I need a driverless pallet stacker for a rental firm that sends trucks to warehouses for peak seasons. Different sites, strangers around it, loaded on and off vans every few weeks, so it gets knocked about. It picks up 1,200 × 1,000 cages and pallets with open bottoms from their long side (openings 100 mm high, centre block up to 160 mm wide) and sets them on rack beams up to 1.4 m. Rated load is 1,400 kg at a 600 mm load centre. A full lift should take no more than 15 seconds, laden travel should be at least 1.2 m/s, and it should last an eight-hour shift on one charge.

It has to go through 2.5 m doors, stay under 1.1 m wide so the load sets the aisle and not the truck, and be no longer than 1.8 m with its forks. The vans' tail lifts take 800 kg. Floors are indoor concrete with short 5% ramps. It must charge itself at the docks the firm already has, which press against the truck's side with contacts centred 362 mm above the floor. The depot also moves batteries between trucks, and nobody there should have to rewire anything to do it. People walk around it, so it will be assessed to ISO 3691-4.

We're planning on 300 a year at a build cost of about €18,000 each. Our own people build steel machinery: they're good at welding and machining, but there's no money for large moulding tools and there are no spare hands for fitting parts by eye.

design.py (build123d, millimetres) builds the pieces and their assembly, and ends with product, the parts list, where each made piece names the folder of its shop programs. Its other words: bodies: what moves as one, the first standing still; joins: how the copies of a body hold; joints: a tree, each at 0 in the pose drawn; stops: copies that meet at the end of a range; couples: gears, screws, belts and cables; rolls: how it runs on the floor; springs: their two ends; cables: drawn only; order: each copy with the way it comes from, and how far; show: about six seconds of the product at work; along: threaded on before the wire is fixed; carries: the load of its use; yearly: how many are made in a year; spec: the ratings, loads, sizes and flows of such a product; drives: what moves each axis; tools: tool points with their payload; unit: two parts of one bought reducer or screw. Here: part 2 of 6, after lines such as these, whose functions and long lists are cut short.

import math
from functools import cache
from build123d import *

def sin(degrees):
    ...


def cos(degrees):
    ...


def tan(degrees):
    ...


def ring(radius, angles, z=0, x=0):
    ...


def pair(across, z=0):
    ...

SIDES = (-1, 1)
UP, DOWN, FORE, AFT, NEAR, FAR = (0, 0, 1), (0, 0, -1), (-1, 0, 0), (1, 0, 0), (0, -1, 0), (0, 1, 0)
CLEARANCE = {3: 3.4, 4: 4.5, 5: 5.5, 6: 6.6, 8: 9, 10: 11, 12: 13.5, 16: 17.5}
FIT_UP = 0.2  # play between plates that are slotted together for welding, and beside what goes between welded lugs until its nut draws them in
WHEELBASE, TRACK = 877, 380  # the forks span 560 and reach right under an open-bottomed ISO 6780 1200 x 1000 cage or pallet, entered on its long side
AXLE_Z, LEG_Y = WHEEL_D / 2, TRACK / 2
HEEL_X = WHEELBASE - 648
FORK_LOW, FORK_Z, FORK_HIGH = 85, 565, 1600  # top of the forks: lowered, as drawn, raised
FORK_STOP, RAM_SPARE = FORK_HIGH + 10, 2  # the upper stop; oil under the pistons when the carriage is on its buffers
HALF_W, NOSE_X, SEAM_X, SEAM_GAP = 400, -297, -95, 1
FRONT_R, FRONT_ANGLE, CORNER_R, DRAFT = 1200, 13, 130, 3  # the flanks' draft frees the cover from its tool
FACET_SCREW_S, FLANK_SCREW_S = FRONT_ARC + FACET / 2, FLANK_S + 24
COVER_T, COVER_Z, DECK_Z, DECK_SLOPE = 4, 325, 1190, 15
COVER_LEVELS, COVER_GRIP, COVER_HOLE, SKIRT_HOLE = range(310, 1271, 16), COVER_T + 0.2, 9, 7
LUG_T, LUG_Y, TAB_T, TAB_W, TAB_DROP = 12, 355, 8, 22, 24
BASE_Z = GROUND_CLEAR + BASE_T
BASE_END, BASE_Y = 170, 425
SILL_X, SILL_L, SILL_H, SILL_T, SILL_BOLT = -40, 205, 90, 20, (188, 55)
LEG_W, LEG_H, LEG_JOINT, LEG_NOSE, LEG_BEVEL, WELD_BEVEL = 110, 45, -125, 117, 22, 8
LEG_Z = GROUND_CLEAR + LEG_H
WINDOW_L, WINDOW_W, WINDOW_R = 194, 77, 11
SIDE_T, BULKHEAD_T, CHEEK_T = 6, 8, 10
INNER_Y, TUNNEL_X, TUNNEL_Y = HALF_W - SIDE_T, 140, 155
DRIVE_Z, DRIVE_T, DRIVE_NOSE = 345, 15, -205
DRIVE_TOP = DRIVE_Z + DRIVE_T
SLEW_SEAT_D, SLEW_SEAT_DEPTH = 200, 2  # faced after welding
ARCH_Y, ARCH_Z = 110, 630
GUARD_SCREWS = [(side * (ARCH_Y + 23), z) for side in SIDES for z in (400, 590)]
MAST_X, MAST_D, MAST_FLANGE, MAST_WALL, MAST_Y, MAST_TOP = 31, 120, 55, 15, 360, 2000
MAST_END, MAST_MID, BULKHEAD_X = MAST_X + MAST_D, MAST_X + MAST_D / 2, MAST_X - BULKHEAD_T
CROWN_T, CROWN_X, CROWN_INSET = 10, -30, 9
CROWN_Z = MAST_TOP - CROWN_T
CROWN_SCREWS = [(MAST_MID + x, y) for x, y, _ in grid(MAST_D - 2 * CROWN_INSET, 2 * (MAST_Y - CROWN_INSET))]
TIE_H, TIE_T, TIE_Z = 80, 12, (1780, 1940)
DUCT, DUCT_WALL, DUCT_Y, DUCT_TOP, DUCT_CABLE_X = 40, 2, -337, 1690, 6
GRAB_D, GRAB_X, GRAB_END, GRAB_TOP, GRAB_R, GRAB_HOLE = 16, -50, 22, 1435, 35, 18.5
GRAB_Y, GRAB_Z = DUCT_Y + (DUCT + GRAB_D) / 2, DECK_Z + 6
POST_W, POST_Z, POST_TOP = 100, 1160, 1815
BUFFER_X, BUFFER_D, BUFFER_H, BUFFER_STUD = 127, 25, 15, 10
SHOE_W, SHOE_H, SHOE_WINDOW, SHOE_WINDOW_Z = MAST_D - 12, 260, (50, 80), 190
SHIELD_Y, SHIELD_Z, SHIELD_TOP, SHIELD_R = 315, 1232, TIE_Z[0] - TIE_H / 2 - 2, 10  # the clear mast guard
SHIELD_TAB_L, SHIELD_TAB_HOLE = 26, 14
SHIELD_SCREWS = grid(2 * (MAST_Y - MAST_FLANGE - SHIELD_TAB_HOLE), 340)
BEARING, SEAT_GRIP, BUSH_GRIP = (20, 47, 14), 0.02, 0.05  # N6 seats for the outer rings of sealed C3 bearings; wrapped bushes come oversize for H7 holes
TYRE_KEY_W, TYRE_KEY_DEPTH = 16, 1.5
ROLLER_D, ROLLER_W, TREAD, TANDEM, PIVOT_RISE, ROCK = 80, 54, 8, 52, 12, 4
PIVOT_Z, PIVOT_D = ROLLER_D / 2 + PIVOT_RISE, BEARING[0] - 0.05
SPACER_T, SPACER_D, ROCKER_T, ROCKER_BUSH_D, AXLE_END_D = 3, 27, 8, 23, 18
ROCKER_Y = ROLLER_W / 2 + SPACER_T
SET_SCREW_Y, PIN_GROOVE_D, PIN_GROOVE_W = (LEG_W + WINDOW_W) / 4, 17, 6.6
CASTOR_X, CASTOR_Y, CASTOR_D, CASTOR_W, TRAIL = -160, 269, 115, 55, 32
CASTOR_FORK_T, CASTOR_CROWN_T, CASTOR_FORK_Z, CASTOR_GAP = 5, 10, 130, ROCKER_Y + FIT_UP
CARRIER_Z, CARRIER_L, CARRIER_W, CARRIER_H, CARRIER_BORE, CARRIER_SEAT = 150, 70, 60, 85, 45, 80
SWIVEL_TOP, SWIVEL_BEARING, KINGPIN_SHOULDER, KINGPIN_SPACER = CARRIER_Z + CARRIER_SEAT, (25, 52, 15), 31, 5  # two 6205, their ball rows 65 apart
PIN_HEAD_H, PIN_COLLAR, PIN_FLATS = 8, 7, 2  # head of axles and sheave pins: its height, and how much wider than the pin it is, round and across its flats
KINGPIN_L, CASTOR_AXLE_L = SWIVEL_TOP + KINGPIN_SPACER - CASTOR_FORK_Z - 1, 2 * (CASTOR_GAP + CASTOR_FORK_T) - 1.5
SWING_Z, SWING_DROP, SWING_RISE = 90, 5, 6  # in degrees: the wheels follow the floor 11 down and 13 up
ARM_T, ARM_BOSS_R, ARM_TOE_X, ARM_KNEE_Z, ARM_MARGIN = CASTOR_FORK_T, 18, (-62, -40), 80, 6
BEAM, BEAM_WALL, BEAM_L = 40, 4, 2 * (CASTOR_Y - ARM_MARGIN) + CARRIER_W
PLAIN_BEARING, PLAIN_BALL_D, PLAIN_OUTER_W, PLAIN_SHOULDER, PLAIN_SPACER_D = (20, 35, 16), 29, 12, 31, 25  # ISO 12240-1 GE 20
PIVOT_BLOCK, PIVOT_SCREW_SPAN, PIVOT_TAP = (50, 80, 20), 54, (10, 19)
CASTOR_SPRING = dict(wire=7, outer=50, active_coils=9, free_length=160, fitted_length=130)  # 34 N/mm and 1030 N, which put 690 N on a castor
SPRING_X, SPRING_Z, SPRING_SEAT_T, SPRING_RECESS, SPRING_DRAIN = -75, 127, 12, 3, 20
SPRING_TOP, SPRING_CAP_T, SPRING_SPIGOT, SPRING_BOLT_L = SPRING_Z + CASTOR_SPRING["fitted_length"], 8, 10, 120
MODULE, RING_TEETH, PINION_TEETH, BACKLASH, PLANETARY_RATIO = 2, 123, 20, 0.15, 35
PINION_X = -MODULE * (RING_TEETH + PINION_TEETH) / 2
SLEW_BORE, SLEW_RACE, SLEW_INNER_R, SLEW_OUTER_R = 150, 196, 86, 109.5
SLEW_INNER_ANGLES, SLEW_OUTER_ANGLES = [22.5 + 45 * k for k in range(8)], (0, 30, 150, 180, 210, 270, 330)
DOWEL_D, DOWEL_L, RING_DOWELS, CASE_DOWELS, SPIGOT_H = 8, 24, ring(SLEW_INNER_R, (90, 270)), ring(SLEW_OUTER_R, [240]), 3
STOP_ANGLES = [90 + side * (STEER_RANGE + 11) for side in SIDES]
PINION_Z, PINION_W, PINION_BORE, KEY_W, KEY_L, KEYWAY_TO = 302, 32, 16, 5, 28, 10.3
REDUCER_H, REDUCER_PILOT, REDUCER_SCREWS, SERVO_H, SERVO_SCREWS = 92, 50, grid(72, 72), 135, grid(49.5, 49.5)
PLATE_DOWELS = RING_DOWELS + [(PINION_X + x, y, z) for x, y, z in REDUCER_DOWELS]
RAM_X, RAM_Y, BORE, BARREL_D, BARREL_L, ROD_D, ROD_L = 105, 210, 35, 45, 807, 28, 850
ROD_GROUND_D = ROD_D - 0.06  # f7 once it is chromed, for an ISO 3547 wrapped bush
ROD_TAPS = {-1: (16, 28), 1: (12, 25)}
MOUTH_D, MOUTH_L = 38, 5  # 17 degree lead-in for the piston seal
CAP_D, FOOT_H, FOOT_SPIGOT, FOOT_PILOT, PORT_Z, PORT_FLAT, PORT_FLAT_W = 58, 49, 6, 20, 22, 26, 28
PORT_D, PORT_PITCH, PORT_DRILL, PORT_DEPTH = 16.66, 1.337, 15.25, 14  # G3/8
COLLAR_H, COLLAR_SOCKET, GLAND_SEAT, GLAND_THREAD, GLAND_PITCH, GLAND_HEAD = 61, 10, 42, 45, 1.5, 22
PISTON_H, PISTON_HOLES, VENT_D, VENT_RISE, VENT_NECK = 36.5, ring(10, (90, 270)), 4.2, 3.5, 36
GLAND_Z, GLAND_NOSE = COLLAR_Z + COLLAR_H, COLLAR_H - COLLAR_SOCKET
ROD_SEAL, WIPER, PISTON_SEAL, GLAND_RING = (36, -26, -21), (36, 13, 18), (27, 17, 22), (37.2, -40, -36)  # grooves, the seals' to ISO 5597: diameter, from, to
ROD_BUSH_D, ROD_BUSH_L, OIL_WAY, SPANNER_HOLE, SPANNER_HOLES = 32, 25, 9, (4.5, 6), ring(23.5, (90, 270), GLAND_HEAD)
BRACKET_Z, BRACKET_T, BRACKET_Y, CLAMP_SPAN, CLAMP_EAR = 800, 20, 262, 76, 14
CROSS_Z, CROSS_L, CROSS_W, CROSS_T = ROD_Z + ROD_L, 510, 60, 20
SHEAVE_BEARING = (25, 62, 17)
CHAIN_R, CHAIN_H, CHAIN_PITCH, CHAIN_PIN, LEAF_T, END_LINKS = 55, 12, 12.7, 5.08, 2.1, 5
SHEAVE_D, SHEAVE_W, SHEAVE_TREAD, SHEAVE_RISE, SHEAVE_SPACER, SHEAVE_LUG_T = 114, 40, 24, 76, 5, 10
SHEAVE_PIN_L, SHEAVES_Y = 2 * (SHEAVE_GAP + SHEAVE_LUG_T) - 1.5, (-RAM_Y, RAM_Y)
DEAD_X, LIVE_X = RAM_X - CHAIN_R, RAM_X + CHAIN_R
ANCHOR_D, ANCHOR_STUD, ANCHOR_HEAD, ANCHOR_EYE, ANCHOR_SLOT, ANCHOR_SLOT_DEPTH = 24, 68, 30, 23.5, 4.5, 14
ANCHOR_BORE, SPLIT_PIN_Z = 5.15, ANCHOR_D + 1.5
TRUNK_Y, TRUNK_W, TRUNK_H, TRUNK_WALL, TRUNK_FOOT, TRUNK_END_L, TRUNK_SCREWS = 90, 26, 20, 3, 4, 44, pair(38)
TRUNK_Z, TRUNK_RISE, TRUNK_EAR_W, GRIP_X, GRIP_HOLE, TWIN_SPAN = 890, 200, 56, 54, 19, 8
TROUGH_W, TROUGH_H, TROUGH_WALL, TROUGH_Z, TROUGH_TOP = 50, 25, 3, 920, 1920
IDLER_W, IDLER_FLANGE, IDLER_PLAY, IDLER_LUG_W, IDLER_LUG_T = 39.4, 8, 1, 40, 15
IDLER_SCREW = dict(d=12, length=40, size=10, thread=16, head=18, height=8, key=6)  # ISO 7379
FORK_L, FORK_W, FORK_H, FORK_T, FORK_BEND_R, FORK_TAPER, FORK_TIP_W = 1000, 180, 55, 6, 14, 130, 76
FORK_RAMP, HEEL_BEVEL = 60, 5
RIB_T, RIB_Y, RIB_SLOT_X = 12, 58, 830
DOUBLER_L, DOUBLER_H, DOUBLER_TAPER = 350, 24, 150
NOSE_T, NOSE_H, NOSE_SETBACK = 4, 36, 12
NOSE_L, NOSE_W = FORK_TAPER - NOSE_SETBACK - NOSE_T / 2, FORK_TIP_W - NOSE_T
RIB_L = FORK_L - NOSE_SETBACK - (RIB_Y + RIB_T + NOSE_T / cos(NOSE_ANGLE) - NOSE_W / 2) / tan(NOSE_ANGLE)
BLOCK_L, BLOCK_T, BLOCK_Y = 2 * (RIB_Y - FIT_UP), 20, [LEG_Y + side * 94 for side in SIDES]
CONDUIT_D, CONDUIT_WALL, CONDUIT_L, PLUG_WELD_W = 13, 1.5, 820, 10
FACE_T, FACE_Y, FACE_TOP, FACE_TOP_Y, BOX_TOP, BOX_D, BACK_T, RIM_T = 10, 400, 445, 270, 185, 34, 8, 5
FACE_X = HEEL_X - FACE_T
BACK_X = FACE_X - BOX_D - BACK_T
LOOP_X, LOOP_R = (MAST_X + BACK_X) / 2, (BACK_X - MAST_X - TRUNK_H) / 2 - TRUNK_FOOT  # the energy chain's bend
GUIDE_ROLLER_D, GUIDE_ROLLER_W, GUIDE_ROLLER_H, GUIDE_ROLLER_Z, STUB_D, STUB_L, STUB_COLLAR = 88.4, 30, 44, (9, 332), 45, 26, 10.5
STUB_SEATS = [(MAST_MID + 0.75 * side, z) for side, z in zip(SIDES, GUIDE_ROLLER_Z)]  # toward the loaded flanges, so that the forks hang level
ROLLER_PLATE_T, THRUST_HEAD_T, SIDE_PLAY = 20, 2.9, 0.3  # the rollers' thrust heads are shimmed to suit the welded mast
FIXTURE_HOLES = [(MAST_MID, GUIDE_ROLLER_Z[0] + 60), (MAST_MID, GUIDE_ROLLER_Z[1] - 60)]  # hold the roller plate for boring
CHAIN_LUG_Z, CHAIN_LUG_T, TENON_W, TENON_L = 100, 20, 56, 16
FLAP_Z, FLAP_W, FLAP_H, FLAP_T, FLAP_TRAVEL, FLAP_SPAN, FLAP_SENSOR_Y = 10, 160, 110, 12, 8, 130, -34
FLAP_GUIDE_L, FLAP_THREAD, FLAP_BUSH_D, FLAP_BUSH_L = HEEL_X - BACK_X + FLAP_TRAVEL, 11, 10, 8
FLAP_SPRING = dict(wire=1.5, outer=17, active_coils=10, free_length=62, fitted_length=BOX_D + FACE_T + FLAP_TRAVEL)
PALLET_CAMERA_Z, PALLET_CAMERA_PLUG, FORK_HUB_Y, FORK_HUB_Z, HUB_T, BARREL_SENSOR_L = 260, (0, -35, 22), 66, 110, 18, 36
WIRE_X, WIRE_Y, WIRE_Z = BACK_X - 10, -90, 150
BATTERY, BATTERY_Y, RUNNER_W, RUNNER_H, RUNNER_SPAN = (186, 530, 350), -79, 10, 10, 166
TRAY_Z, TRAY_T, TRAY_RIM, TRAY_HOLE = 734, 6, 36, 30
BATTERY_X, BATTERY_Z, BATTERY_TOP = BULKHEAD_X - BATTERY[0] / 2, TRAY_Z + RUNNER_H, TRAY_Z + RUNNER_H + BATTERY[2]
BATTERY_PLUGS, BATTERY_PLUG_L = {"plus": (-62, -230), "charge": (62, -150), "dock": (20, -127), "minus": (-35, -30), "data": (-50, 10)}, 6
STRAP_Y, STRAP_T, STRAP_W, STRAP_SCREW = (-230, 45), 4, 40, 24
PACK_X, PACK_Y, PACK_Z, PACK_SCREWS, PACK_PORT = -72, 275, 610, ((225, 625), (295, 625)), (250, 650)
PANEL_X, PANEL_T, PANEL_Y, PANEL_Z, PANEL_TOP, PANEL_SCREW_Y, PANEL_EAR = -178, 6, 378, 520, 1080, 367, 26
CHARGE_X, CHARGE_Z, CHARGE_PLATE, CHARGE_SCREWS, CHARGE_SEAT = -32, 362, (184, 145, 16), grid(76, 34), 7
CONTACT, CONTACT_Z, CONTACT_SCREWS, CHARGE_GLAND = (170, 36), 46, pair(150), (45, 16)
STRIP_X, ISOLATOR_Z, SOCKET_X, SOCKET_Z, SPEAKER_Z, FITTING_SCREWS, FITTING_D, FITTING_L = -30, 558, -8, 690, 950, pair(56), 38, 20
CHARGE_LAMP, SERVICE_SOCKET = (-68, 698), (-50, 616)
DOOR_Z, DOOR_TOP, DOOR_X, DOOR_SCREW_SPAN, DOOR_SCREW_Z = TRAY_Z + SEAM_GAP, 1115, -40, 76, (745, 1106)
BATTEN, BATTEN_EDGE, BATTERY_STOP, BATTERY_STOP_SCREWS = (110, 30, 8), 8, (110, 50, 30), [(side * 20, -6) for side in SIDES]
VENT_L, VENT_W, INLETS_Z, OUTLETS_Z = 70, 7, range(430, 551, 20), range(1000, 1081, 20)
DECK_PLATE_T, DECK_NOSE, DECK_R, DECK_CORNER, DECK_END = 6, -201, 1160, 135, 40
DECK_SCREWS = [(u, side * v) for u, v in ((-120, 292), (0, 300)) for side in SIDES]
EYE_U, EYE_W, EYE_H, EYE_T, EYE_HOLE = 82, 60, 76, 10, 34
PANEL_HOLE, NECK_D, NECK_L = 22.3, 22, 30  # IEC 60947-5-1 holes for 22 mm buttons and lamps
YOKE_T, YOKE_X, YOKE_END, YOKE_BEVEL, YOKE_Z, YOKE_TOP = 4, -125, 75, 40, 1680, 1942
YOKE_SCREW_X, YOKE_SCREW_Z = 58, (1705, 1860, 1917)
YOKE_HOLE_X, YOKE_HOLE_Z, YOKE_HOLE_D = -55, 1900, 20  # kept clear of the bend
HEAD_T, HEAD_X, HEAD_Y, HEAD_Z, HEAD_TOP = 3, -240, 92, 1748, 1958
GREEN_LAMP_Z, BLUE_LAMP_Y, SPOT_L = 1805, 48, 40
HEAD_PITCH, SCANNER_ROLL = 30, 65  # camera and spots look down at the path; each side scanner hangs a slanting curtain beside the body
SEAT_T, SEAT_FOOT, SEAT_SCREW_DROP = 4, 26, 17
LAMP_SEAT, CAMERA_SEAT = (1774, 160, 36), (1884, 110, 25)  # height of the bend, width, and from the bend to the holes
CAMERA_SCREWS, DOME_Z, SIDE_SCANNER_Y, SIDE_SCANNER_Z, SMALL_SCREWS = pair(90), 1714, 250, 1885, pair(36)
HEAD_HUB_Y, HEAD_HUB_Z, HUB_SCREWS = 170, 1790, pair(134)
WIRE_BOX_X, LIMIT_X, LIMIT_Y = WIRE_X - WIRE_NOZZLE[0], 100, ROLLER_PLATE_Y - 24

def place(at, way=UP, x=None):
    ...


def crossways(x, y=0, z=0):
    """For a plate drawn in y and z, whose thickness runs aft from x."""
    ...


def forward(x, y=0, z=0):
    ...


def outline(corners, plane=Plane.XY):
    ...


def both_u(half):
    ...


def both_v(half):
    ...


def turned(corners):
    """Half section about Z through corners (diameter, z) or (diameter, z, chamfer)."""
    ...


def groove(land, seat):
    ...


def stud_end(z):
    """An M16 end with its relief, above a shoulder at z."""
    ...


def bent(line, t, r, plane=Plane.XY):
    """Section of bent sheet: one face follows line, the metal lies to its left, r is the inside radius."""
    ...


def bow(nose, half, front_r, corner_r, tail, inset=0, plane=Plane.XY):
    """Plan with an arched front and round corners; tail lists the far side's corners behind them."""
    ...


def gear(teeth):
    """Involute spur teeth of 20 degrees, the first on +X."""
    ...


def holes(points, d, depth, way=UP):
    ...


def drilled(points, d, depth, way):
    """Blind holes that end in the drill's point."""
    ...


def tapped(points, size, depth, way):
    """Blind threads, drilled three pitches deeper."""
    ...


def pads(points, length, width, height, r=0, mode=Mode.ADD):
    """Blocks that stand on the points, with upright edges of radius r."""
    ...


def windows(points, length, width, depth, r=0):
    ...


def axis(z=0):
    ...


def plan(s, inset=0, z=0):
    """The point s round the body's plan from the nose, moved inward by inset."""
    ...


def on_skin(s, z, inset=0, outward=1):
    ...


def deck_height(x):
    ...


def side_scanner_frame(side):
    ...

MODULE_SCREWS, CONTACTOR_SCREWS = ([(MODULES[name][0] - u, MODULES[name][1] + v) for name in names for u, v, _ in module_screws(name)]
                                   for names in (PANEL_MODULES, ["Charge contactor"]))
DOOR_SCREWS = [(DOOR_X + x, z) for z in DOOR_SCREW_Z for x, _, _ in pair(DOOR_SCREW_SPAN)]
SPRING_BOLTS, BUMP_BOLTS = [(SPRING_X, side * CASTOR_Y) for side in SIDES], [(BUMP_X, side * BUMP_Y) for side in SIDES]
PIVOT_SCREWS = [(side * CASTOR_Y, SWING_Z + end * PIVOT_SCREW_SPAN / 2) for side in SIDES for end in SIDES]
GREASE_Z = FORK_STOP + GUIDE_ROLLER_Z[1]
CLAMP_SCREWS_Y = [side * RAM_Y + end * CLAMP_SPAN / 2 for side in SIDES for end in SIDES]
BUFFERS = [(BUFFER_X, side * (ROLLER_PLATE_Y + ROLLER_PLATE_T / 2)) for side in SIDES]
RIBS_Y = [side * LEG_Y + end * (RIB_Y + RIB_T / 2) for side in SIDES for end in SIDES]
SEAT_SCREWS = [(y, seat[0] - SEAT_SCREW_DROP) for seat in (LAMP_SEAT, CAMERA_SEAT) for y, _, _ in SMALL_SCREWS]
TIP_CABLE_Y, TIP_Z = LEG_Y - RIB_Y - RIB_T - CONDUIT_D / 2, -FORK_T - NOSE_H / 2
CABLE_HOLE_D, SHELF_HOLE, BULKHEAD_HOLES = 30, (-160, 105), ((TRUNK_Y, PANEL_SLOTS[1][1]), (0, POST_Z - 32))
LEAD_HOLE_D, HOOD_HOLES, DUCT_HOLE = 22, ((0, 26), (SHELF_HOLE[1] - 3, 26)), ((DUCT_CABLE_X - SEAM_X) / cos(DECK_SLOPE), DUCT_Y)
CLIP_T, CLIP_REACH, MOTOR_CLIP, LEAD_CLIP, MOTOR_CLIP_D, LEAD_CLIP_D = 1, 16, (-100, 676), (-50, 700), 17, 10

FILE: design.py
def make_drive_plate(as_welded=False):
    half = [(DRIVE_NOSE, 330, 30), (SEAM_X, INNER_Y - 12), (SEAM_X, INNER_Y), (BULKHEAD_X, INNER_Y), (BULKHEAD_X, TUNNEL_Y), (TUNNEL_X, TUNNEL_Y)]
    with BuildPart() as plate:
        extrude(outline(both_v(half)), DRIVE_T)
        holes(axis(), SLEW_BORE, DRIVE_T)
        holes(ring(SLEW_INNER_R, SLEW_INNER_ANGLES), CLEARANCE[10], DRIVE_T)
        holes(ring(SLEW_OUTER_R, STOP_ANGLES), 10, DRIVE_T)
        holes([(0, SLEW_OUTER_R)], 12, DRIVE_T)  # M12 x 1 for the zero switch
        holes([(PINION_X, 0)], REDUCER_PILOT + 0.5, DRIVE_T)
        holes([(PINION_X + x, y) for x, y, _ in REDUCER_SCREWS], 6, DRIVE_T)
        holes(SPRING_BOLTS + BUMP_BOLTS, 16, DRIVE_T)
        holes([SHELF_HOLE], CABLE_HOLE_D, DRIVE_T)
        if not as_welded:
            holes(axis(), SLEW_SEAT_D, SLEW_SEAT_DEPTH)  # the slewing ring's seat, flat within 0.05
            holes(PLATE_DOWELS, DOWEL_D, DRIVE_T)  # reamed in one jig, which sets the backlash
    return plate.part


def make_bulkhead():
    arch_y, arch_z = TUNNEL_Y + FIT_UP, DRIVE_TOP + FIT_UP
    half = [(INNER_Y, deck_height(BULKHEAD_X)), (INNER_Y, BASE_Z), (arch_y, BASE_Z), (arch_y, arch_z), (ARCH_Y, arch_z), (ARCH_Y, ARCH_Z, 30)]
    with BuildPart() as plate:
        extrude(outline(both_u(half)), BULKHEAD_T)
        holes(GUARD_SCREWS, 6, BULKHEAD_T)
        holes([*PACK_SCREWS, *PIVOT_SCREWS], CLEARANCE[10], BULKHEAD_T)
        holes(CONTACTOR_SCREWS, 4, BULKHEAD_T)
        holes([PACK_PORT], 32, BULKHEAD_T)
        holes([(y, BATTERY_TOP + STRAP_SCREW) for y in STRAP_Y], 8, BULKHEAD_T)
        holes(BULKHEAD_HOLES, CABLE_HOLE_D, BULKHEAD_T)
        holes([(TRUNK_Y + y, TRUNK_Z) for y, _, _ in TRUNK_SCREWS], 4, BULKHEAD_T)
        holes([(y, z - CLIP_REACH) for y, z in (MOTOR_CLIP, LEAD_CLIP)], 5, BULKHEAD_T)
    return plate.part


def make_leg_gusset():
    with BuildPart() as gusset:
        extrude(outline([(MAST_X, BASE_Z), (BASE_END - 8, BASE_Z), (BASE_END - 8, LEG_Z + 25), (MAST_X + 15, DRIVE_TOP), (MAST_X, DRIVE_TOP)]), CHEEK_T)
    return gusset.part


def side_outline(low, high):
    return outline([(SEAM_X, low), (MAST_X, low), (MAST_X, high), (SEAM_X, high)])


def fitting_holes(x, z):
    holes([(x, z)], FITTING_D + 2, SIDE_T)
    holes([(x + u, z) for u, _, _ in FITTING_SCREWS], 4, SIDE_T)


def make_near_side_plate():
    with BuildPart() as plate:
        extrude(side_outline(BASE_Z, TRAY_Z), SIDE_T)
        fitting_holes(STRIP_X, ISOLATOR_Z)
        fitting_holes(SOCKET_X, SOCKET_Z)
        holes([CHARGE_LAMP, SERVICE_SOCKET], PANEL_HOLE, SIDE_T)
        holes([(CHARGE_X, CHARGE_Z + CHARGE_GLAND[0])], FITTING_D + 2, SIDE_T)
        holes([(CHARGE_X + x, CHARGE_Z + z) for x, z, _ in CHARGE_SCREWS], 5, SIDE_T)
    return plate.part


def make_far_side_plate():
    with BuildPart() as plate:
        extrude(side_outline(BASE_Z, TRAY_Z), SIDE_T)
        windows([(STRIP_X, z) for z in INLETS_Z], VENT_L, VENT_W, SIDE_T, 3)
    return plate.part


def make_battery_door():
    """The battery slides out here, past the controls, which stay wired."""
    with BuildPart() as door:
        extrude(side_outline(DOOR_Z, DOOR_TOP), SIDE_T)
        holes(DOOR_SCREWS, CLEARANCE[6], SIDE_T)
    return door.part


def make_pump_door():
    """The pump motor lifts off its block and comes out here."""
    with BuildPart() as door:
        add(make_battery_door())
        fitting_holes(STRIP_X, SPEAKER_Z)
        windows([(STRIP_X, z) for z in OUTLETS_Z], VENT_L, VENT_W, SIDE_T, 3)
    return door.part


def make_door_lintel():
    with BuildPart() as lintel:
        extrude(outline([(SEAM_X, DOOR_TOP + SEAM_GAP), (MAST_X, DOOR_TOP + SEAM_GAP), (MAST_X, deck_height(MAST_X)), (SEAM_X, DECK_Z)]), SIDE_T)
    return lintel.part


def make_door_batten():
    """y counts from the door's screws toward the plate that it is welded behind."""
    with BuildPart() as batten:
        pads([(0, BATTEN[1] / 2 - BATTEN_EDGE)], *BATTEN)
        holes(pair(DOOR_SCREW_SPAN), 6, BATTEN[2])
    return batten.part


def make_battery_stop():
    """Holds the battery against the tray's far rim, and takes the door's lower screws."""
    with BuildPart() as stop:
        pads(axis(), *BATTERY_STOP)
        holes(BATTERY_STOP_SCREWS, CLEARANCE[6], BATTERY_STOP[2])
        tapped([(x, -BATTERY_STOP[1] / 2, DOOR_SCREW_Z[0] - TRAY_Z) for x, _, _ in pair(DOOR_SCREW_SPAN)], 6, 14, FAR)
    return stop.part


def make_sill():
    with BuildPart() as sill:
        Box(SILL_L, SILL_H, SILL_T, align=Align.MIN)
        holes([SILL_BOLT], 12, SILL_T)  # lashing point
    return sill.part


def make_upright():
    """The web's back lies on y = 0."""
    with BuildPart() as upright:
        half = [(MAST_D / 2, 0), (MAST_D / 2, MAST_FLANGE), (MAST_D / 2 - MAST_WALL, MAST_FLANGE), (MAST_D / 2 - MAST_WALL, MAST_WALL)]
        extrude(outline(both_u(half)), CROWN_Z - BASE_Z)
        tapped([(side * (MAST_D / 2 - CROWN_INSET), CROWN_INSET, CROWN_Z - BASE_Z) for side in SIDES], 8, 18, DOWN)
        holes([(side * (MAST_MID - YOKE_SCREW_X), 0, z - BASE_Z) for side in SIDES for z in YOKE_SCREW_Z], 8, MAST_WALL, FAR)  # fits either side
        holes(axis(GREASE_Z - BASE_Z), 8, MAST_WALL, FAR)  # the track is greased through it
    return upright.part


def make_mast_shoe():
    """Doubles an upright's web at its foot, and is welded round its window too."""
    with BuildPart() as shoe:
        extrude(outline(both_u([(SHOE_W / 2, 0), (SHOE_W / 2, SHOE_H, 12)])), SIDE_T)
        windows([(0, SHOE_WINDOW_Z)], *SHOE_WINDOW, SIDE_T, 12)
    return shoe.part


def make_mast_tie():
    with BuildPart() as tie:
        Box(TIE_T, 2 * MAST_Y - 20, TIE_H)
    return tie.part


def make_cable_duct():
    with BuildPart() as duct:
        length = DUCT_TOP - deck_height(MAST_X - DUCT / 2) - DECK_PLATE_T / cos(DECK_SLOPE)
        pads(axis(-DUCT), DUCT, DUCT, length + DUCT, 2 * DUCT_WALL)
        windows(axis(-DUCT), DUCT - 2 * DUCT_WALL, DUCT - 2 * DUCT_WALL, length + DUCT, DUCT_WALL)
        split(bisect_by=Plane.XY.rotated((0, -DECK_SLOPE, 0)))
    return duct.part


def make_grab_rail():
    """Stands in the deck plate, and is welded along the duct's side."""
    with BuildPart() as rail:
        with BuildLine(Plane.XZ):
            FilletPolyline((GRAB_X, GRAB_Z), (GRAB_X, GRAB_TOP), (GRAB_END, GRAB_TOP), radius=GRAB_R)
        with BuildSketch(Plane((GRAB_X, 0, GRAB_Z))):
            Circle(GRAB_D / 2)
        sweep()
    return rail.part


def make_sensor_post():
    with BuildPart() as post:
        pads(axis(), DUCT, POST_W, POST_TOP - POST_Z, 2 * DUCT_WALL)
        windows(axis(), DUCT - 2 * DUCT_WALL, POST_W - 2 * DUCT_WALL, POST_TOP - POST_Z, DUCT_WALL)
    return post.part


def make_mast_guard():
    """Keeps a hand on the deck from the crosshead, sheaves and chains."""
    with BuildPart() as guard:
        pads(axis(), 2 * SHIELD_Y, SHIELD_TOP - SHIELD_Z, COVER_T, SHIELD_R)
        holes(SHIELD_SCREWS, COVER_HOLE, COVER_T)
    return guard.part


def make_guard_tab():
    root, tip = -SHIELD_TAB_HOLE, SHIELD_TAB_L - SHIELD_TAB_HOLE
    with BuildPart() as tab:
        extrude(outline(both_v([(root, TAB_W / 2), (tip, TAB_W / 2, 5)])), TAB_T)
        holes(axis(), 6, TAB_T)
    return tab.part


def make_lifting_eye():
    with BuildPart() as eye:
        extrude(outline(both_u([(EYE_W / 2, 0), (EYE_W / 2, EYE_H, EYE_W / 2 - 1)])), EYE_T)
        holes([(0, EYE_H - EYE_W / 2)], EYE_HOLE, EYE_T)
    return eye.part


def make_mast_crown():
    with BuildPart() as crown:
        extrude(outline(both_v([(CROWN_X, MAST_Y, 20), (MAST_END + 4, MAST_Y, 3)])), CROWN_T)
        holes(CROWN_SCREWS, CLEARANCE[8], CROWN_T)
        holes(BUFFERS, 8, CROWN_T)
        holes([(x + u, y) for x, y in ((WIRE_BOX_X, WIRE_Y), (LIMIT_X, LIMIT_Y)) for u, _, _ in SMALL_SCREWS], CLEARANCE[4], CROWN_T)
    return crown.part


def make_anchor_bracket():
    with BuildPart() as bracket:
        extrude(outline(both_v([(MAST_X, BRACKET_Y), (RAM_X, BRACKET_Y, 5), (RAM_X, 2 * RAM_Y - BRACKET_Y, 5), (DEAD_X + 25, 120, 20)])), BRACKET_T)
        holes([(RAM_X, y) for y in SHEAVES_Y], BARREL_D, BRACKET_T)
        holes([(DEAD_X, y) for y in SHEAVES_Y], CLEARANCE[16], BRACKET_T)
        holes([(GRIP_X, TRUNK_Y)], GRIP_HOLE, BRACKET_T)
        tapped([(RAM_X, y, BRACKET_T / 2) for y in CLAMP_SCREWS_Y], 8, 19, FORE)
    return bracket.part


def make_battery_tray():
    """Open toward the door; x counts from the bulkhead, z from its top."""
    half, front, door, bend = BATTERY[1] / 2, -BATTERY[0] - 1, -INNER_Y - BATTERY_Y, TRAY_T + 2
    with BuildPart() as tray:
        extrude(outline([(0, door), (0, half - bend), (front + bend, half - bend), (front + bend, door + 16), (SEAM_X - BULKHEAD_X, door)]), TRAY_T, DOWN)
        extrude(bent([(half, TRAY_RIM), (half, 0), (half - TRAY_RIM, 0)], TRAY_T, TRAY_T, Plane.YZ), -front - bend, FORE)
        extrude(bent([(front + TRAY_RIM, 0), (front, 0), (front, TRAY_RIM)], TRAY_T, TRAY_T, Plane.XZ), half - bend, both=True)
        holes([(x - BATTERY[0] / 2, y) for x, y in BATTERY_PLUGS.values()], TRAY_HOLE, TRAY_T, DOWN)  # the plugs go in from below
        holes([(DOOR_X - BULKHEAD_X + x, door + BATTERY_STOP[1] / 2 + y) for x, y in BATTERY_STOP_SCREWS], 6, TRAY_T, DOWN)
    return tray.part


def make_battery_strap():
    with BuildPart() as strap:
        extrude(bent([(-BATTERY[0] - 1, -25), (-BATTERY[0] - 1, 0), (0, 0), (0, STRAP_SCREW + 16)], STRAP_T, STRAP_T, Plane.XZ), STRAP_W / 2, both=True)
        windows([forward(0, 0, STRAP_SCREW)], CLEARANCE[8], 14, STRAP_T, 4)  # slotted, so that it comes down on the battery
    return strap.part


def make_cover_lug():
    """Carries the cover or skirt on its flank and the electrical plate on its nose."""
    flank = [plan(FLANK_SCREW_S + s, COVER_T)[:2] for s in (16, -16)]
    nose = PANEL_X + PANEL_T
    with BuildPart() as lug:
        extrude(outline([(SEAM_X + 30, INNER_Y), (flank[0][0], INNER_Y), *flank, (nose, PANEL_Y), (nose, LUG_Y), (SEAM_X, LUG_Y, 20), (SEAM_X + 30, INNER_Y - 14)]),
                LUG_T / 2, both=True)
        tapped([on_skin(FLANK_SCREW_S, 0, COVER_T, -1), place((nose, PANEL_SCREW_Y, 0), AFT)], 6, 16, None)
    return lug.part


def make_cover_tab():
    rise = TAB_W / 2 * sin(FRONT_ANGLE) * tan(DECK_SLOPE)
    with BuildPart() as tab:
        extrude(outline([(-TAB_W / 2, -rise), (-TAB_W / 2, -TAB_DROP - 10, 5), (TAB_W / 2, -TAB_DROP - 10, 5), (TAB_W / 2, rise)]), TAB_T / 2, both=True)
        holes([(0, -TAB_DROP, -TAB_T / 2)], 6, TAB_T)
    return tab.part


def make_deck_plate():
    with BuildPart() as plate:
        extrude(bow(DECK_NOSE, HALF_W, DECK_R, DECK_CORNER, [((MAST_X - SEAM_X) / cos(DECK_SLOPE), HALF_W)]), DECK_PLATE_T)
        extrude(outline(both_v([(-152, 245, 10), (-95, 260, 10), (-80, 350, 10), (-30, 350, 10), (-20, 260, 10), (12, 240, 10)])), DECK_PLATE_T, mode=Mode.SUBTRACT)
        holes([DUCT_HOLE], LEAD_HOLE_D, DECK_PLATE_T)
        holes([((GRAB_X - SEAM_X) / cos(DECK_SLOPE) + DECK_PLATE_T / 2 * tan(DECK_SLOPE), GRAB_Y)], GRAB_HOLE, DECK_PLATE_T)
        holes(DECK_SCREWS, 5, DECK_PLATE_T)
    return plate.part


# ---------------------------------------------------------------- load rollers and castors

def tyre_key(diameter):
    """The groove round a core that its tyre fills; the lands beside it are knurled and primed for the bond."""
    return [(diameter - 2 * (TREAD + depth), TYRE_KEY_W / 2) for depth in (TYRE_KEY_DEPTH, 0)]


def wheel_core(diameter, width):
    outside, bore, seat = diameter - 2 * TREAD, BEARING[1] - SEAT_GRIP, ROLLER_W / 2 - BEARING[2]
    return turned(both_v([*tyre_key(diameter), (outside, width / 2, 0.5), (bore, width / 2, 0.5), (bore, seat), (BEARING[1] - 6, seat)]))


def tyre_section(diameter, width):
    return turned(both_v([(diameter, width / 2, 2), (diameter - 2 * TREAD, width / 2), *tyre_key(diameter)[::-1]]))


def sleeve(bore, outside, length, chamfer=0.3):
    return turned([(bore, 0, chamfer), (outside, 0, chamfer), (outside, length, chamfer), (bore, length, chamfer)])


def pin_section(d, length):
    return turned([(0, -PIN_HEAD_H), (d + PIN_COLLAR, -PIN_HEAD_H, 1), (d + PIN_COLLAR, 0), (d - 0.01, 0), (d - 0.01, length, 1), *stud_end(length)])


def headed_pin(d, length):
    """A spanner on the head's flats holds it against its lock nut."""
    revolve(pin_section(d, length), Axis.Z)
    windows(pair(d + PIN_FLATS + PIN_COLLAR, -PIN_HEAD_H), PIN_COLLAR, d + PIN_COLLAR, PIN_HEAD_H)


def make_roller_core():
    with BuildPart() as core:
        revolve(wheel_core(ROLLER_D, ROLLER_W), Axis.Z)
    return core.part


def make_roller_tyre():
    with BuildPart() as tyre:
        revolve(tyre_section(ROLLER_D, ROLLER_W), Axis.Z)
    return tyre.part


def make_castor_core():
    with BuildPart() as core:
        revolve(wheel_core(CASTOR_D, CASTOR_W), Axis.Z)
    return core.part


def make_castor_tyre():
    with BuildPart() as tyre:
        revolve(tyre_section(CASTOR_D, CASTOR_W), Axis.Z)
    return tyre.part


def make_distance_tube():
    with BuildPart() as tube:
        revolve(sleeve(BEARING[0] + 0.2, SPACER_D, ROLLER_W - 2 * BEARING[2]), Axis.Z)
    return tube.part


def make_bearing_spacer():
    with BuildPart() as spacer:
        revolve(sleeve(BEARING[0] + 0.2, SPACER_D, SPACER_T, 0), Axis.Z)
    return spacer.part


def make_roller_axle():
    end, seat = AXLE_END_D + 0.04, BEARING[0] + 0.01  # pressed into the rockers; k5 in the bearings
    with BuildPart() as axle:
        revolve(turned(both_v([(seat, ROCKER_Y, 0.3), (end, ROCKER_Y), (end, ROCKER_Y + ROCKER_T, 1), (0, ROCKER_Y + ROCKER_T)])), Axis.Z)
    return axle.part


def make_rocker_pin():
    with BuildPart() as pin:
        seat = groove(PIVOT_D, (PIN_GROOVE_D, -SET_SCREW_Y - PIN_GROOVE_W / 2, PIN_GROOVE_W / 2 - SET_SCREW_Y))  # takes the set screw
        revolve(turned([(0, -LEG_W / 2), (PIVOT_D, -LEG_W / 2, 1), *seat, (PIVOT_D, LEG_W / 2, 1), (0, LEG_W / 2)]), Axis.Z)
    return pin.part


def make_rocker():
    with BuildPart() as rocker:
        extrude(outline(both_u([(TANDEM + 19, -18, 16), (TANDEM + 19, 17, 16), (12, PIVOT_RISE + 20, 30)])), ROCKER_T)
        holes(pair(2 * TANDEM), AXLE_END_D, ROCKER_T)
        holes([(0, PIVOT_RISE)], ROCKER_BUSH_D, ROCKER_T)
    return rocker.part


def make_castor_cheek():
    low, top = CASTOR_D / 2 - 22, CASTOR_FORK_Z - CASTOR_CROWN_T / 2
    with BuildPart() as cheek:
        extrude(outline([(-TRAIL, top), (-TRAIL, 95, 20), (TRAIL - 20, low, 18), (TRAIL + 22, low, 18), (TRAIL + 22, 72, 20), (TRAIL, 100, 20), (TRAIL, top)]), CASTOR_FORK_T)
        holes([(TRAIL, CASTOR_D / 2)], BEARING[0] + 0.3, CASTOR_FORK_T)
    return cheek.part


def make_castor_crown():
    with BuildPart() as crown:
        pads(axis(), 2 * TRAIL, 2 * CASTOR_GAP, CASTOR_CROWN_T)
        holes(axis(), 14.3, CASTOR_CROWN_T)
    return crown.part


def make_kingpin():
    seat, journal = CARRIER_Z - CASTOR_FORK_Z, SWIVEL_BEARING[0] - 0.01
    with BuildPart() as pin:
        revolve(turned([(0, -4), (14, -4, 0.5), (14, 0), (34, 0), (34, seat - 4, 1), (KINGPIN_SHOULDER, seat - 4), (KINGPIN_SHOULDER, seat), (journal, seat),
                        (journal, KINGPIN_L, 0.5), *stud_end(KINGPIN_L)]), Axis.Z)
    return pin.part


def make_kingpin_tube():
    with BuildPart() as tube:
        revolve(sleeve(SWIVEL_BEARING[0] + 0.2, KINGPIN_SHOULDER, CARRIER_SEAT - 2 * SWIVEL_BEARING[2]), Axis.Z)
    return tube.part


def make_kingpin_spacer():
    with BuildPart() as spacer:
        revolve(sleeve(SWIVEL_BEARING[0] + 0.2, KINGPIN_SHOULDER, KINGPIN_SPACER, 0), Axis.Z)
    return spacer.part


def make_castor_carrier():
    with BuildPart() as carrier:
        pads(axis(), CARRIER_L, CARRIER_W, CARRIER_H)
        holes(axis(), SWIVEL_BEARING[1] - SEAT_GRIP, CARRIER_SEAT)
        holes(axis(), CARRIER_BORE, CARRIER_H)
        chamfer(carrier.faces().sort_by(Axis.Z)[0].edges().filter_by(GeomType.CIRCLE), 0.5)
    return carrier.part

def make_castor_arm():
    """Its lower edge clears the swivelling wheel; its toe lands flat on the base plate when the truck is lifted."""
    toe = [(x, SWING_Z + (BASE_Z - SWING_Z - x * sin(SWING_DROP)) / cos(SWING_DROP), 3) for x in ARM_TOE_X]
    front, back = (CASTOR_X + side * (CARRIER_L / 2 - ARM_MARGIN) for side in SIDES)
    low, high = CARRIER_Z + ARM_MARGIN, SWIVEL_TOP - ARM_MARGIN
    with BuildPart() as arm:
        extrude(outline([(front, high, 3), (front, low, 3), (back - 14, low, 20), (ARM_TOE_X[0], ARM_KNEE_Z, 20), *toe,
                         *[(ARM_BOSS_R, SWING_Z + side * ARM_BOSS_R, ARM_BOSS_R) for side in SIDES], (back, high, 8)]), ARM_T)
        holes([(0, SWING_Z)], PLAIN_BEARING[0] + 0.3, ARM_T)
    return arm.part


def make_castor_beam():
    with BuildPart() as beam:
        pads(axis(-BEAM_L / 2), BEAM, BEAM, BEAM_L, 2 * BEAM_WALL)
        windows(axis(-BEAM_L / 2), BEAM - 2 * BEAM_WALL, BEAM - 2 * BEAM_WALL, BEAM_L, BEAM_WALL)
    return beam.part


def make_spring_seat():
    """z counts from the floor of the spring's recess."""
    with BuildPart() as seat:
        pads(axis(SPRING_RECESS - SPRING_SEAT_T), CARRIER_W, CARRIER_W, SPRING_SEAT_T)
        holes(axis(), CASTOR_SPRING["outer"] + 1, SPRING_RECESS)
        holes(axis(), SPRING_DRAIN, SPRING_SEAT_T, DOWN)
    return seat.part


def make_spring_cap():
    spigot, flange = CASTOR_SPRING["outer"] - 2 * CASTOR_SPRING["wire"] - 1, CASTOR_SPRING["outer"] + 2
    with BuildPart() as cap:
        revolve(turned([(CLEARANCE[16], -SPRING_SPIGOT, 0.5), (spigot, -SPRING_SPIGOT, 1), (spigot, 0), (flange, 0, 0.5), (flange, SPRING_CAP_T, 1),
                        (CLEARANCE[16], SPRING_CAP_T, 0.5)]), Axis.Z)
    return cap.part


def make_pivot_block():
    """The bearing's middle is the origin."""
    length, height, t = PIVOT_BLOCK
    with BuildPart() as block:
        pads([(BULKHEAD_X - length / 2, 0, -t / 2)], length, height, t)
        holes(axis(-t / 2), PLAIN_SHOULDER, t)
        holes(axis(-PLAIN_OUTER_W / 2), PLAIN_BEARING[1] - SEAT_GRIP, t)
        chamfer(block.edges().filter_by(GeomType.CIRCLE).sort_by(Axis.Z)[-1], 0.5)
        tapped([(BULKHEAD_X, y, 0) for y, _, _ in pair(PIVOT_SCREW_SPAN)], *PIVOT_TAP, FORE)
    return block.part


def make_pivot_spacer():
    with BuildPart() as spacer:
        revolve(sleeve(PLAIN_BEARING[0] + 0.2, PLAIN_SPACER_D, (CARRIER_W - PLAIN_BEARING[2]) / 2), Axis.Z)
    return spacer.part


def spring_room(spring):
    return sleeve(spring["outer"] - 2 * spring["wire"], spring["outer"], spring["fitted_length"], 0)


def make_castor_spring():
    with BuildPart() as spring:
        revolve(spring_room(CASTOR_SPRING), Axis.Z)
    return spring.part


def make_steering_pinion():
    with BuildPart() as pinion:
        extrude(gear(PINION_TEETH), PINION_W)
        revolve(turned([(0, 0), (PINION_BORE + 1, 0), (PINION_BORE, 0.5), (PINION_BORE, PINION_W - 0.5), (PINION_BORE + 1, PINION_W), (0, PINION_W)]),
                Axis.Z, mode=Mode.SUBTRACT)
        windows([(KEYWAY_TO / 2, 0)], KEYWAY_TO, KEY_W, PINION_W)  # DIN 6885 keyway
    return pinion.part


# ---------------------------------------------------------------- cylinders, crosshead and chain anchors

def foot_section():
    return turned([(0, -10), (FOOT_PILOT - 0.3, -10, 1), (FOOT_PILOT - 0.3, 0), (CAP_D, 0, 1), (CAP_D, FOOT_H, 1), (BORE - 0.3, FOOT_H),
                   (BORE - 0.3, FOOT_H + FOOT_SPIGOT, 1), (0, FOOT_H + FOOT_SPIGOT)])


def make_cylinder_foot():
    with BuildPart() as foot:
        revolve(foot_section(), Axis.Z)
        windows([(-PORT_FLAT - 5, 0, PORT_Z - PORT_FLAT_W / 2)], 10, CAP_D, PORT_FLAT_W)
        drilled(axis(FOOT_H + FOOT_SPIGOT), OIL_WAY, FOOT_H + FOOT_SPIGOT - PORT_Z, DOWN)
        drilled([(-PORT_FLAT, 0, PORT_Z)], PORT_DRILL, PORT_FLAT + 6, AFT)
        holes([(-PORT_FLAT, 0, PORT_Z)], PORT_D, PORT_DEPTH, AFT)  # G3/8 port
    return foot.part


def make_cylinder_barrel():
    """Honed tube; both its welds lie beyond the seal's track."""
    with BuildPart() as barrel:
        revolve(turned([(BORE, 0, 0.5), (BARREL_D, 0, 0.5), (BARREL_D, BARREL_L, 0.5), (MOUTH_D, BARREL_L), (BORE, BARREL_L - MOUTH_L)]), Axis.Z)
    return barrel.part


def make_cylinder_collar():
    with BuildPart() as collar:
        revolve(turned([(BARREL_D + 0.2, 0, 0.5), (CAP_D, 0, 1), (CAP_D, COLLAR_H, 0.5), (GLAND_THREAD, COLLAR_H, 0.5), (GLAND_THREAD, COLLAR_H - 23),
                        (GLAND_THREAD + 1, COLLAR_H - 23), (GLAND_THREAD + 1, COLLAR_H - 28), (GLAND_SEAT, COLLAR_H - 28, 0.7), (GLAND_SEAT, COLLAR_SOCKET),
                        (BARREL_D + 0.2, COLLAR_SOCKET)]), Axis.Z)
        holes(axis(COLLAR_SOCKET + VENT_RISE), 5, CAP_D, FORE)  # vents the rod side round the gland's neck, where no seal passes
    return collar.part


def make_cylinder_gland():
    nose, way, neck = GLAND_SEAT - 0.08, ROD_D + 0.4, 2 * VENT_RISE - GLAND_NOSE
    with BuildPart() as gland:
        revolve(turned([(ROD_BUSH_D, -GLAND_NOSE, 0.3), (VENT_NECK, -GLAND_NOSE, 0.3), (VENT_NECK, neck), (nose, neck, 1),
                        *groove(nose, GLAND_RING), (nose, -22), (GLAND_THREAD, -20.5),
                        (GLAND_THREAD, -4), (GLAND_THREAD - 2.4, -4), (GLAND_THREAD - 2.4, 0), (CAP_D, 0, 0.5), (CAP_D, GLAND_HEAD, 1), (way, GLAND_HEAD, 0.5),
                        *groove(way, WIPER)[::-1], *groove(way, ROD_SEAL)[:0:-1], (ROD_BUSH_D, ROD_BUSH_L - GLAND_NOSE)]), Axis.Z)
        drilled(SPANNER_HOLES, *SPANNER_HOLE, DOWN)
    return gland.part


def make_piston():
    """Solid with its stud, so that the oil has no way past the seal."""
    d = BORE - 0.3
    with BuildPart() as piston:
        revolve(turned([(0, 0), (d, 0, 1), *groove(d, PISTON_SEAL), (d, PISTON_H, 0.3), *stud_end(PISTON_H)]), Axis.Z)
        drilled(PISTON_HOLES, *SPANNER_HOLE, UP)
    return piston.part


def rod_section(d=ROD_GROUND_D):
    """The taper at the top leads the gland's seals on."""
    return turned([(0, 0), (d, 0, 0.5), (d, ROD_L - 4), (d - 3, ROD_L), (0, ROD_L)])


def make_piston_rod():
    with BuildPart() as rod:
        revolve(rod_section(), Axis.Z)
        tapped(axis(), *ROD_TAPS[-1], UP)
        tapped(axis(ROD_L), *ROD_TAPS[1], DOWN)
    return rod.part


def make_cylinder_clamp():
    half, crown = CLAMP_SPAN / 2 + 12, BARREL_D / 2 + 9
    with BuildPart() as clamp:
        extrude(outline(both_v([(1, half), (CLAMP_EAR, half, 3), (CLAMP_EAR, 30), (crown, 14, 12)])), BRACKET_T)
        holes(axis(), BARREL_D, BRACKET_T)
        holes([(0, side * CLAMP_SPAN / 2, BRACKET_T / 2) for side in SIDES], CLEARANCE[8], CLAMP_EAR, AFT)
    return clamp.part


def make_crosshead():
    with BuildPart() as bar:
        pads(axis(), CROSS_W, CROSS_L, CROSS_T)
        holes([(0, y) for y in SHEAVES_Y], CLEARANCE[12], CROSS_T)
    return bar.part


def make_sheave_lug():
    with BuildPart() as lug:
        extrude(outline(both_u([(CROSS_W / 2 - 3, -SHEAVE_RISE), (CROSS_W / 2 - 3, 27, 25)])), SHEAVE_LUG_T)
        holes(axis(), SHEAVE_BEARING[0] + 0.3, SHEAVE_LUG_T)
    return lug.part


def make_sheave():
    _, seat, width = SHEAVE_BEARING
    half = SHEAVE_W / 2
    with BuildPart() as sheave:
        revolve(turned([(seat - 8, -half), (SHEAVE_D, -half, 1), *groove(SHEAVE_D, (2 * CHAIN_R - CHAIN_H, -SHEAVE_TREAD / 2, SHEAVE_TREAD / 2)),
                        (SHEAVE_D, half, 1), (seat - SEAT_GRIP, half, 1), (seat - SEAT_GRIP, -width), (seat - 8, -width)]), Axis.Z)
    return sheave.part


def make_sheave_spacer():
    with BuildPart() as spacer:
        revolve(sleeve(SHEAVE_BEARING[0] + 0.2, 33, SHEAVE_SPACER, 0), Axis.Z)
    return spacer.part


def make_energy_chain_trough():
    """The web's back lies on y = 0."""
    half, inside = TROUGH_W / 2, TROUGH_W / 2 - TROUGH_WALL
    with BuildPart() as trough:
        extrude(outline(both_u([(half, 0), (half, TROUGH_H), (inside, TROUGH_H), (inside, TROUGH_WALL)])), TROUGH_TOP - TROUGH_Z)
    return trough.part


def make_idler_lug():
    half = IDLER_LUG_W / 2
    with BuildPart() as lug:
        extrude(outline(both_u([(half, -SHEAVE_RISE), (half, half, half - 2)])), IDLER_LUG_T)
        holes(axis(), IDLER_SCREW["size"], IDLER_LUG_T)
    return lug.part


def make_idler():
    """Carries the energy chain's bend, so that both runs hang taut."""
    half, tread, lane, bore = IDLER_W / 2, 2 * LOOP_R - TRUNK_H, TRUNK_W / 2 + IDLER_PLAY, IDLER_SCREW["d"] + 0.1
    rim = tread + 2 * IDLER_FLANGE
    with BuildPart() as idler:
        revolve(turned([(bore, -half, 0.5), (rim, -half, 1), *groove(rim, (tread, -lane, lane)), (rim, half, 1), (bore, half, 0.5)]), Axis.Z)
    return idler.part


def make_sheave_pin():
    with BuildPart() as pin:
        headed_pin(SHEAVE_BEARING[0], SHEAVE_PIN_L)
    return pin.part


def make_castor_axle():
    with BuildPart() as axle:
        headed_pin(BEARING[0], CASTOR_AXLE_L)
    return axle.part


def anchor_section():
    return turned([(0, -ANCHOR_STUD), (16, -ANCHOR_STUD, 1.5), (16, -4), (13, -4), (13, 0), (ANCHOR_D, 0, 1), (ANCHOR_D, ANCHOR_HEAD, 1), (0, ANCHOR_HEAD)])


def make_chain_anchor():
    with BuildPart() as anchor:
        revolve(anchor_section(), Axis.Z)
        slots = [(0, side * 2 * LEAF_T, ANCHOR_HEAD - ANCHOR_SLOT_DEPTH) for side in SIDES]
        windows(slots, ANCHOR_D + 2, ANCHOR_SLOT, ANCHOR_SLOT_DEPTH)  # ISO 4347 clevis for a BL444 inner link
        holes([(0, -ANCHOR_D / 2, ANCHOR_EYE)], ANCHOR_BORE, ANCHOR_D, FAR)
    return anchor.part


# ---------------------------------------------------------------- carriage and forks, one weldment

def make_fork(as_bent=False):
    half, channel, flat = FORK_W / 2, FORK_L - FORK_TAPER, FORK_W / 2 - FORK_BEND_R - FORK_T - 2
    with BuildPart() as fork:
        extrude(bent([(half, -FORK_H), (half, 0), (-half, 0), (-half, -FORK_H)], FORK_T, FORK_BEND_R, Plane.YZ), channel)
        extrude(outline(both_v([(channel, flat), (channel + FORK_T, flat), (channel + FORK_T, half), (FORK_L, FORK_TIP_W / 2, 18)])), -FORK_T)
        windows([(WHEELBASE - HEEL_X, 0, -FORK_T)], WINDOW_L, WINDOW_W, FORK_T, WINDOW_R)  # clears the load rollers
        ramp = outline([(channel - FORK_RAMP, -FORK_H), (channel, -FORK_H), (channel, -FORK_T - NOSE_H)], Plane.XZ)
        extrude(ramp, half, both=True, mode=Mode.SUBTRACT)
        if not as_bent:
            bevel = outline([(0, 0), (0, -HEEL_BEVEL), (HEEL_BEVEL, 0)], Plane.XZ)
            extrude(bevel, half, both=True, mode=Mode.SUBTRACT)  # filled by the weld to the face plate
    return fork.part


def make_fork_rib():
    """Runs from the fork's nose back under its top, through the face plate and up inside the carriage's box."""
    back, face = -FACE_T - BOX_D, -FACE_T
    with BuildPart() as rib:
        extrude(outline([(back, -FORK_H), (RIB_L - 200, -FORK_H), (RIB_L, -FORK_T - NOSE_H), (RIB_L, -FORK_T), (face, -FORK_T),
                         (face, BOX_TOP - RIM_T), (back, BOX_TOP - RIM_T)]), RIB_T)
        windows([(RIB_SLOT_X, TIP_Z)], 32, 13, RIB_T, 6)  # for the tip sensor's lead
    return rib.part


def make_fork_doubler():
    """Thickens a rib's lower edge at the heel."""
    with BuildPart() as doubler:
        extrude(outline([(0, 0), (DOUBLER_L, 0), (DOUBLER_L, DOUBLER_H / 2), (DOUBLER_L - DOUBLER_TAPER, DOUBLER_H), (0, DOUBLER_H)]), RIB_T)
    return doubler.part


def make_heel_block():
    """Fills the carriage's box behind a fork's flange or top."""
    with BuildPart() as block:
        Box(BOX_D, BLOCK_L, BLOCK_T)
    return block.part


def make_fork_conduit():
    with BuildPart() as conduit:
        revolve(sleeve(CONDUIT_D - 2 * CONDUIT_WALL, CONDUIT_D, CONDUIT_L, 0), Axis.Z)
    return conduit.part


def make_fork_nose():
    """Runs out flush with the fork's flanks; x counts from its front."""
    with BuildPart() as nose:
        extrude(bent(both_v([(-NOSE_L, -FORK_W / 2), (0, -NOSE_W / 2)]), NOSE_T, NOSE_T), NOSE_H / 2, both=True)
        holes(axis(), 12.4, NOSE_T, FORE)  # for the M12 tip sensor
    return nose.part


def leg_notch(half):
    return [(LEG_Y - half, -FORK_H), (LEG_Y - half, -FORK_T), (LEG_Y + half, -FORK_T), (LEG_Y + half, -FORK_H)]


def make_face_plate():
    with BuildPart() as plate:
        extrude(outline(both_u([*leg_notch(RIB_Y + RIB_T + FIT_UP), (FACE_Y, -FORK_H, 5), (FACE_Y, BOX_TOP + 5, 30), (FACE_TOP_Y, FACE_TOP, 30)])), FACE_T)
        windows([(side * (TIP_CABLE_Y + 4), TIP_Z) for side in SIDES], CONDUIT_D + 9, CONDUIT_D + 1, FACE_T, 6)  # for the conduits
        windows([(0, PALLET_CAMERA_Z)], 70, 34, FACE_T, 8)
        holes([(y, PALLET_CAMERA_Z) for y, _, _ in CAMERA_SCREWS], 4, FACE_T)
        holes([(y, FLAP_Z) for y, _, _ in pair(FLAP_SPAN)], FLAP_BUSH_D, FACE_T)
        holes([(0, FLAP_Z)], FLAP_SPRING["outer"] + 2, FACE_T)
        holes([(FLAP_SENSOR_Y, FLAP_Z)], 12, FACE_T)  # M12 x 1 for the load sensor
    return plate.part


def make_back_plate():
    with BuildPart() as plate:
        extrude(outline(both_u([*leg_notch(RIB_Y), (FACE_Y, -FORK_H, 5), (FACE_Y, BOX_TOP, 15)])), BACK_T)
        pads([(TRUNK_Y, TRUNK_RISE)], TRUNK_EAR_W, TRUNK_END_L, BACK_T, 5)  # an ear for the energy chain
        holes([(TRUNK_Y + y, TRUNK_RISE) for y, _, _ in TRUNK_SCREWS], 4, BACK_T)
        holes([(side * TIP_CABLE_Y, TIP_Z) for side in SIDES], 14, BACK_T)
        holes([(y, FLAP_Z) for y, _, _ in pair(FLAP_SPAN)], FLAP_BUSH_D, BACK_T)
        holes([(FLAP_SENSOR_Y, FLAP_Z)], 28, BACK_T)  # a socket reaches the load sensor's nut
        holes([(FORK_HUB_Y + y, FORK_HUB_Z) for y, _, _ in HUB_SCREWS], 4, BACK_T)
        holes([(WIRE_Y, WIRE_Z)], 6, BACK_T)
        holes([(0, FLAP_Z)], 8, BACK_T)
        windows([(y, CHAIN_LUG_Z + CHAIN_LUG_T / 2) for y in SHEAVES_Y], TENON_W + 2 * FIT_UP, CHAIN_LUG_T + 2 * FIT_UP, BACK_T)
        windows([(y, 30) for y in (*RIBS_Y, -BLOCK_Y[0], BLOCK_Y[0])], PLUG_WELD_W, 56, BACK_T, 4)  # plug welds to the ribs and inner blocks
        windows([(y, 148) for y in RIBS_Y], PLUG_WELD_W, 44, BACK_T, 4)
    return plate.part


def make_carriage_rim():
    with BuildPart() as rim:
        extrude(bent([(FACE_Y, 5 - FORK_H), (FACE_Y, BOX_TOP), (-FACE_Y, BOX_TOP), (-FACE_Y, 5 - FORK_H)], RIM_T, 10), BOX_D)
    return rim.part


def make_roller_plate():
    """Its two lands meet the lower and the upper buffer."""
    low, high = BASE_Z + BUFFER_H - FORK_LOW, CROWN_Z - BUFFER_H - FORK_STOP
    top, front, land = GUIDE_ROLLER_Z[1] + 42, MAST_MID - 42, (BUFFER_X - 15, BUFFER_X + 18)
    with BuildPart() as plate:
        extrude(outline([(front, low, 25), (land[1], low), (BACK_X, low - 10), (BACK_X, BOX_TOP), (FACE_X, BOX_TOP), (FACE_X, top - 70), (land[1], high, 10),
                         (land[0], high), (land[0] - 5, top), (front, top, 25)]), ROLLER_PLATE_T)
        holes(STUB_SEATS, STUB_D, ROLLER_PLATE_T)
        holes(FIXTURE_HOLES, CLEARANCE[6], ROLLER_PLATE_T)
    return plate.part


def make_chain_lug():
    """Its tenon is welded on the inside of the back plate, so that no fillet lies under the anchor's nuts."""
    shoulder = BACK_X - LIVE_X
    with BuildPart() as lug:
        extrude(outline(both_v([(shoulder + TENON_L, TENON_W / 2), (shoulder, TENON_W / 2), (shoulder, 55), (-19, 24, 10)])), CHAIN_LUG_T)
        holes(axis(), CLEARANCE[16], CHAIN_LUG_T)
    return lug.part


def make_load_flap():
    with BuildPart() as flap:
        pads(axis(), FLAP_W, FLAP_H, FLAP_T, 12)
        holes(pair(FLAP_SPAN), 6, FLAP_T)
    return flap.part


def make_flap_spring():
    with BuildPart() as spring:
        revolve(spring_room(FLAP_SPRING), Axis.Z)
    return spring.part


# ---------------------------------------------------------------- sensor head and electrics

def make_head_yoke():
    half = MAST_Y + YOKE_T
    with BuildPart() as yoke:
        extrude(bent(both_v([(YOKE_END, half), (YOKE_X + YOKE_BEVEL, half), (YOKE_X, half - YOKE_BEVEL)]), YOKE_T, 6, Plane.XY.offset(YOKE_Z)), YOKE_TOP - YOKE_Z)
        holes([(YOKE_SCREW_X, -half, z) for z in YOKE_SCREW_Z], CLEARANCE[8], 2 * half, FAR)
        holes([(0, -half, GREEN_LAMP_Z)], PANEL_HOLE, 2 * half, FAR)
        holes([(YOKE_HOLE_X, -half, YOKE_HOLE_Z)], YOKE_HOLE_D, 2 * half, FAR)
        windows([crossways(YOKE_X, 0, 1836)], 136, 176, YOKE_T, 12)  # reaches into the head box
        seats = [forward(YOKE_X, 0, DOME_Z), *map(side_scanner_frame, SIDES)]
        holes([(at * Pos(p)).position for at in seats for p in SMALL_SCREWS], CLEARANCE[4], YOKE_T, AFT)
        holes([at.position for at in seats], 15, YOKE_T, AFT)
        holes([(YOKE_X, HEAD_HUB_Y + u, HEAD_HUB_Z) for u, _, _ in HUB_SCREWS], 4, YOKE_T, AFT)
    return yoke.part


def make_head_box():
    def behind(seat):
        """Height at which the axis of a pitched lamp or camera passes the box's front."""
        return seat[0] + seat[2] / cos(HEAD_PITCH) + (SEAT_T + HEAD_T / 2) * tan(HEAD_PITCH)

    with BuildPart() as box:
        extrude(bent(both_v([(YOKE_X, HEAD_Y), (HEAD_X, HEAD_Y)]), HEAD_T, 5, Plane.XY.offset(HEAD_Z)), HEAD_TOP - HEAD_Z)
        holes([(HEAD_X, y, z) for y, z in SEAT_SCREWS], CLEARANCE[4], HEAD_T, AFT)
        holes([(HEAD_X, side * BLUE_LAMP_Y, behind(LAMP_SEAT)) for side in SIDES], 30, HEAD_T, AFT)
        holes([(HEAD_X, 0, behind(CAMERA_SEAT))], 15, HEAD_T, AFT)
    return box.part


def pitched_bracket(seat):
    _, width, rise = seat
    extrude(bent([(-2 * rise * sin(HEAD_PITCH), 2 * rise * cos(HEAD_PITCH)), (0, 0), (0, -SEAT_FOOT)], SEAT_T, SEAT_T, Plane.XZ), width / 2, both=True)
    holes([(0, y, -SEAT_SCREW_DROP) for y, _, _ in SMALL_SCREWS], 4, SEAT_T, AFT)
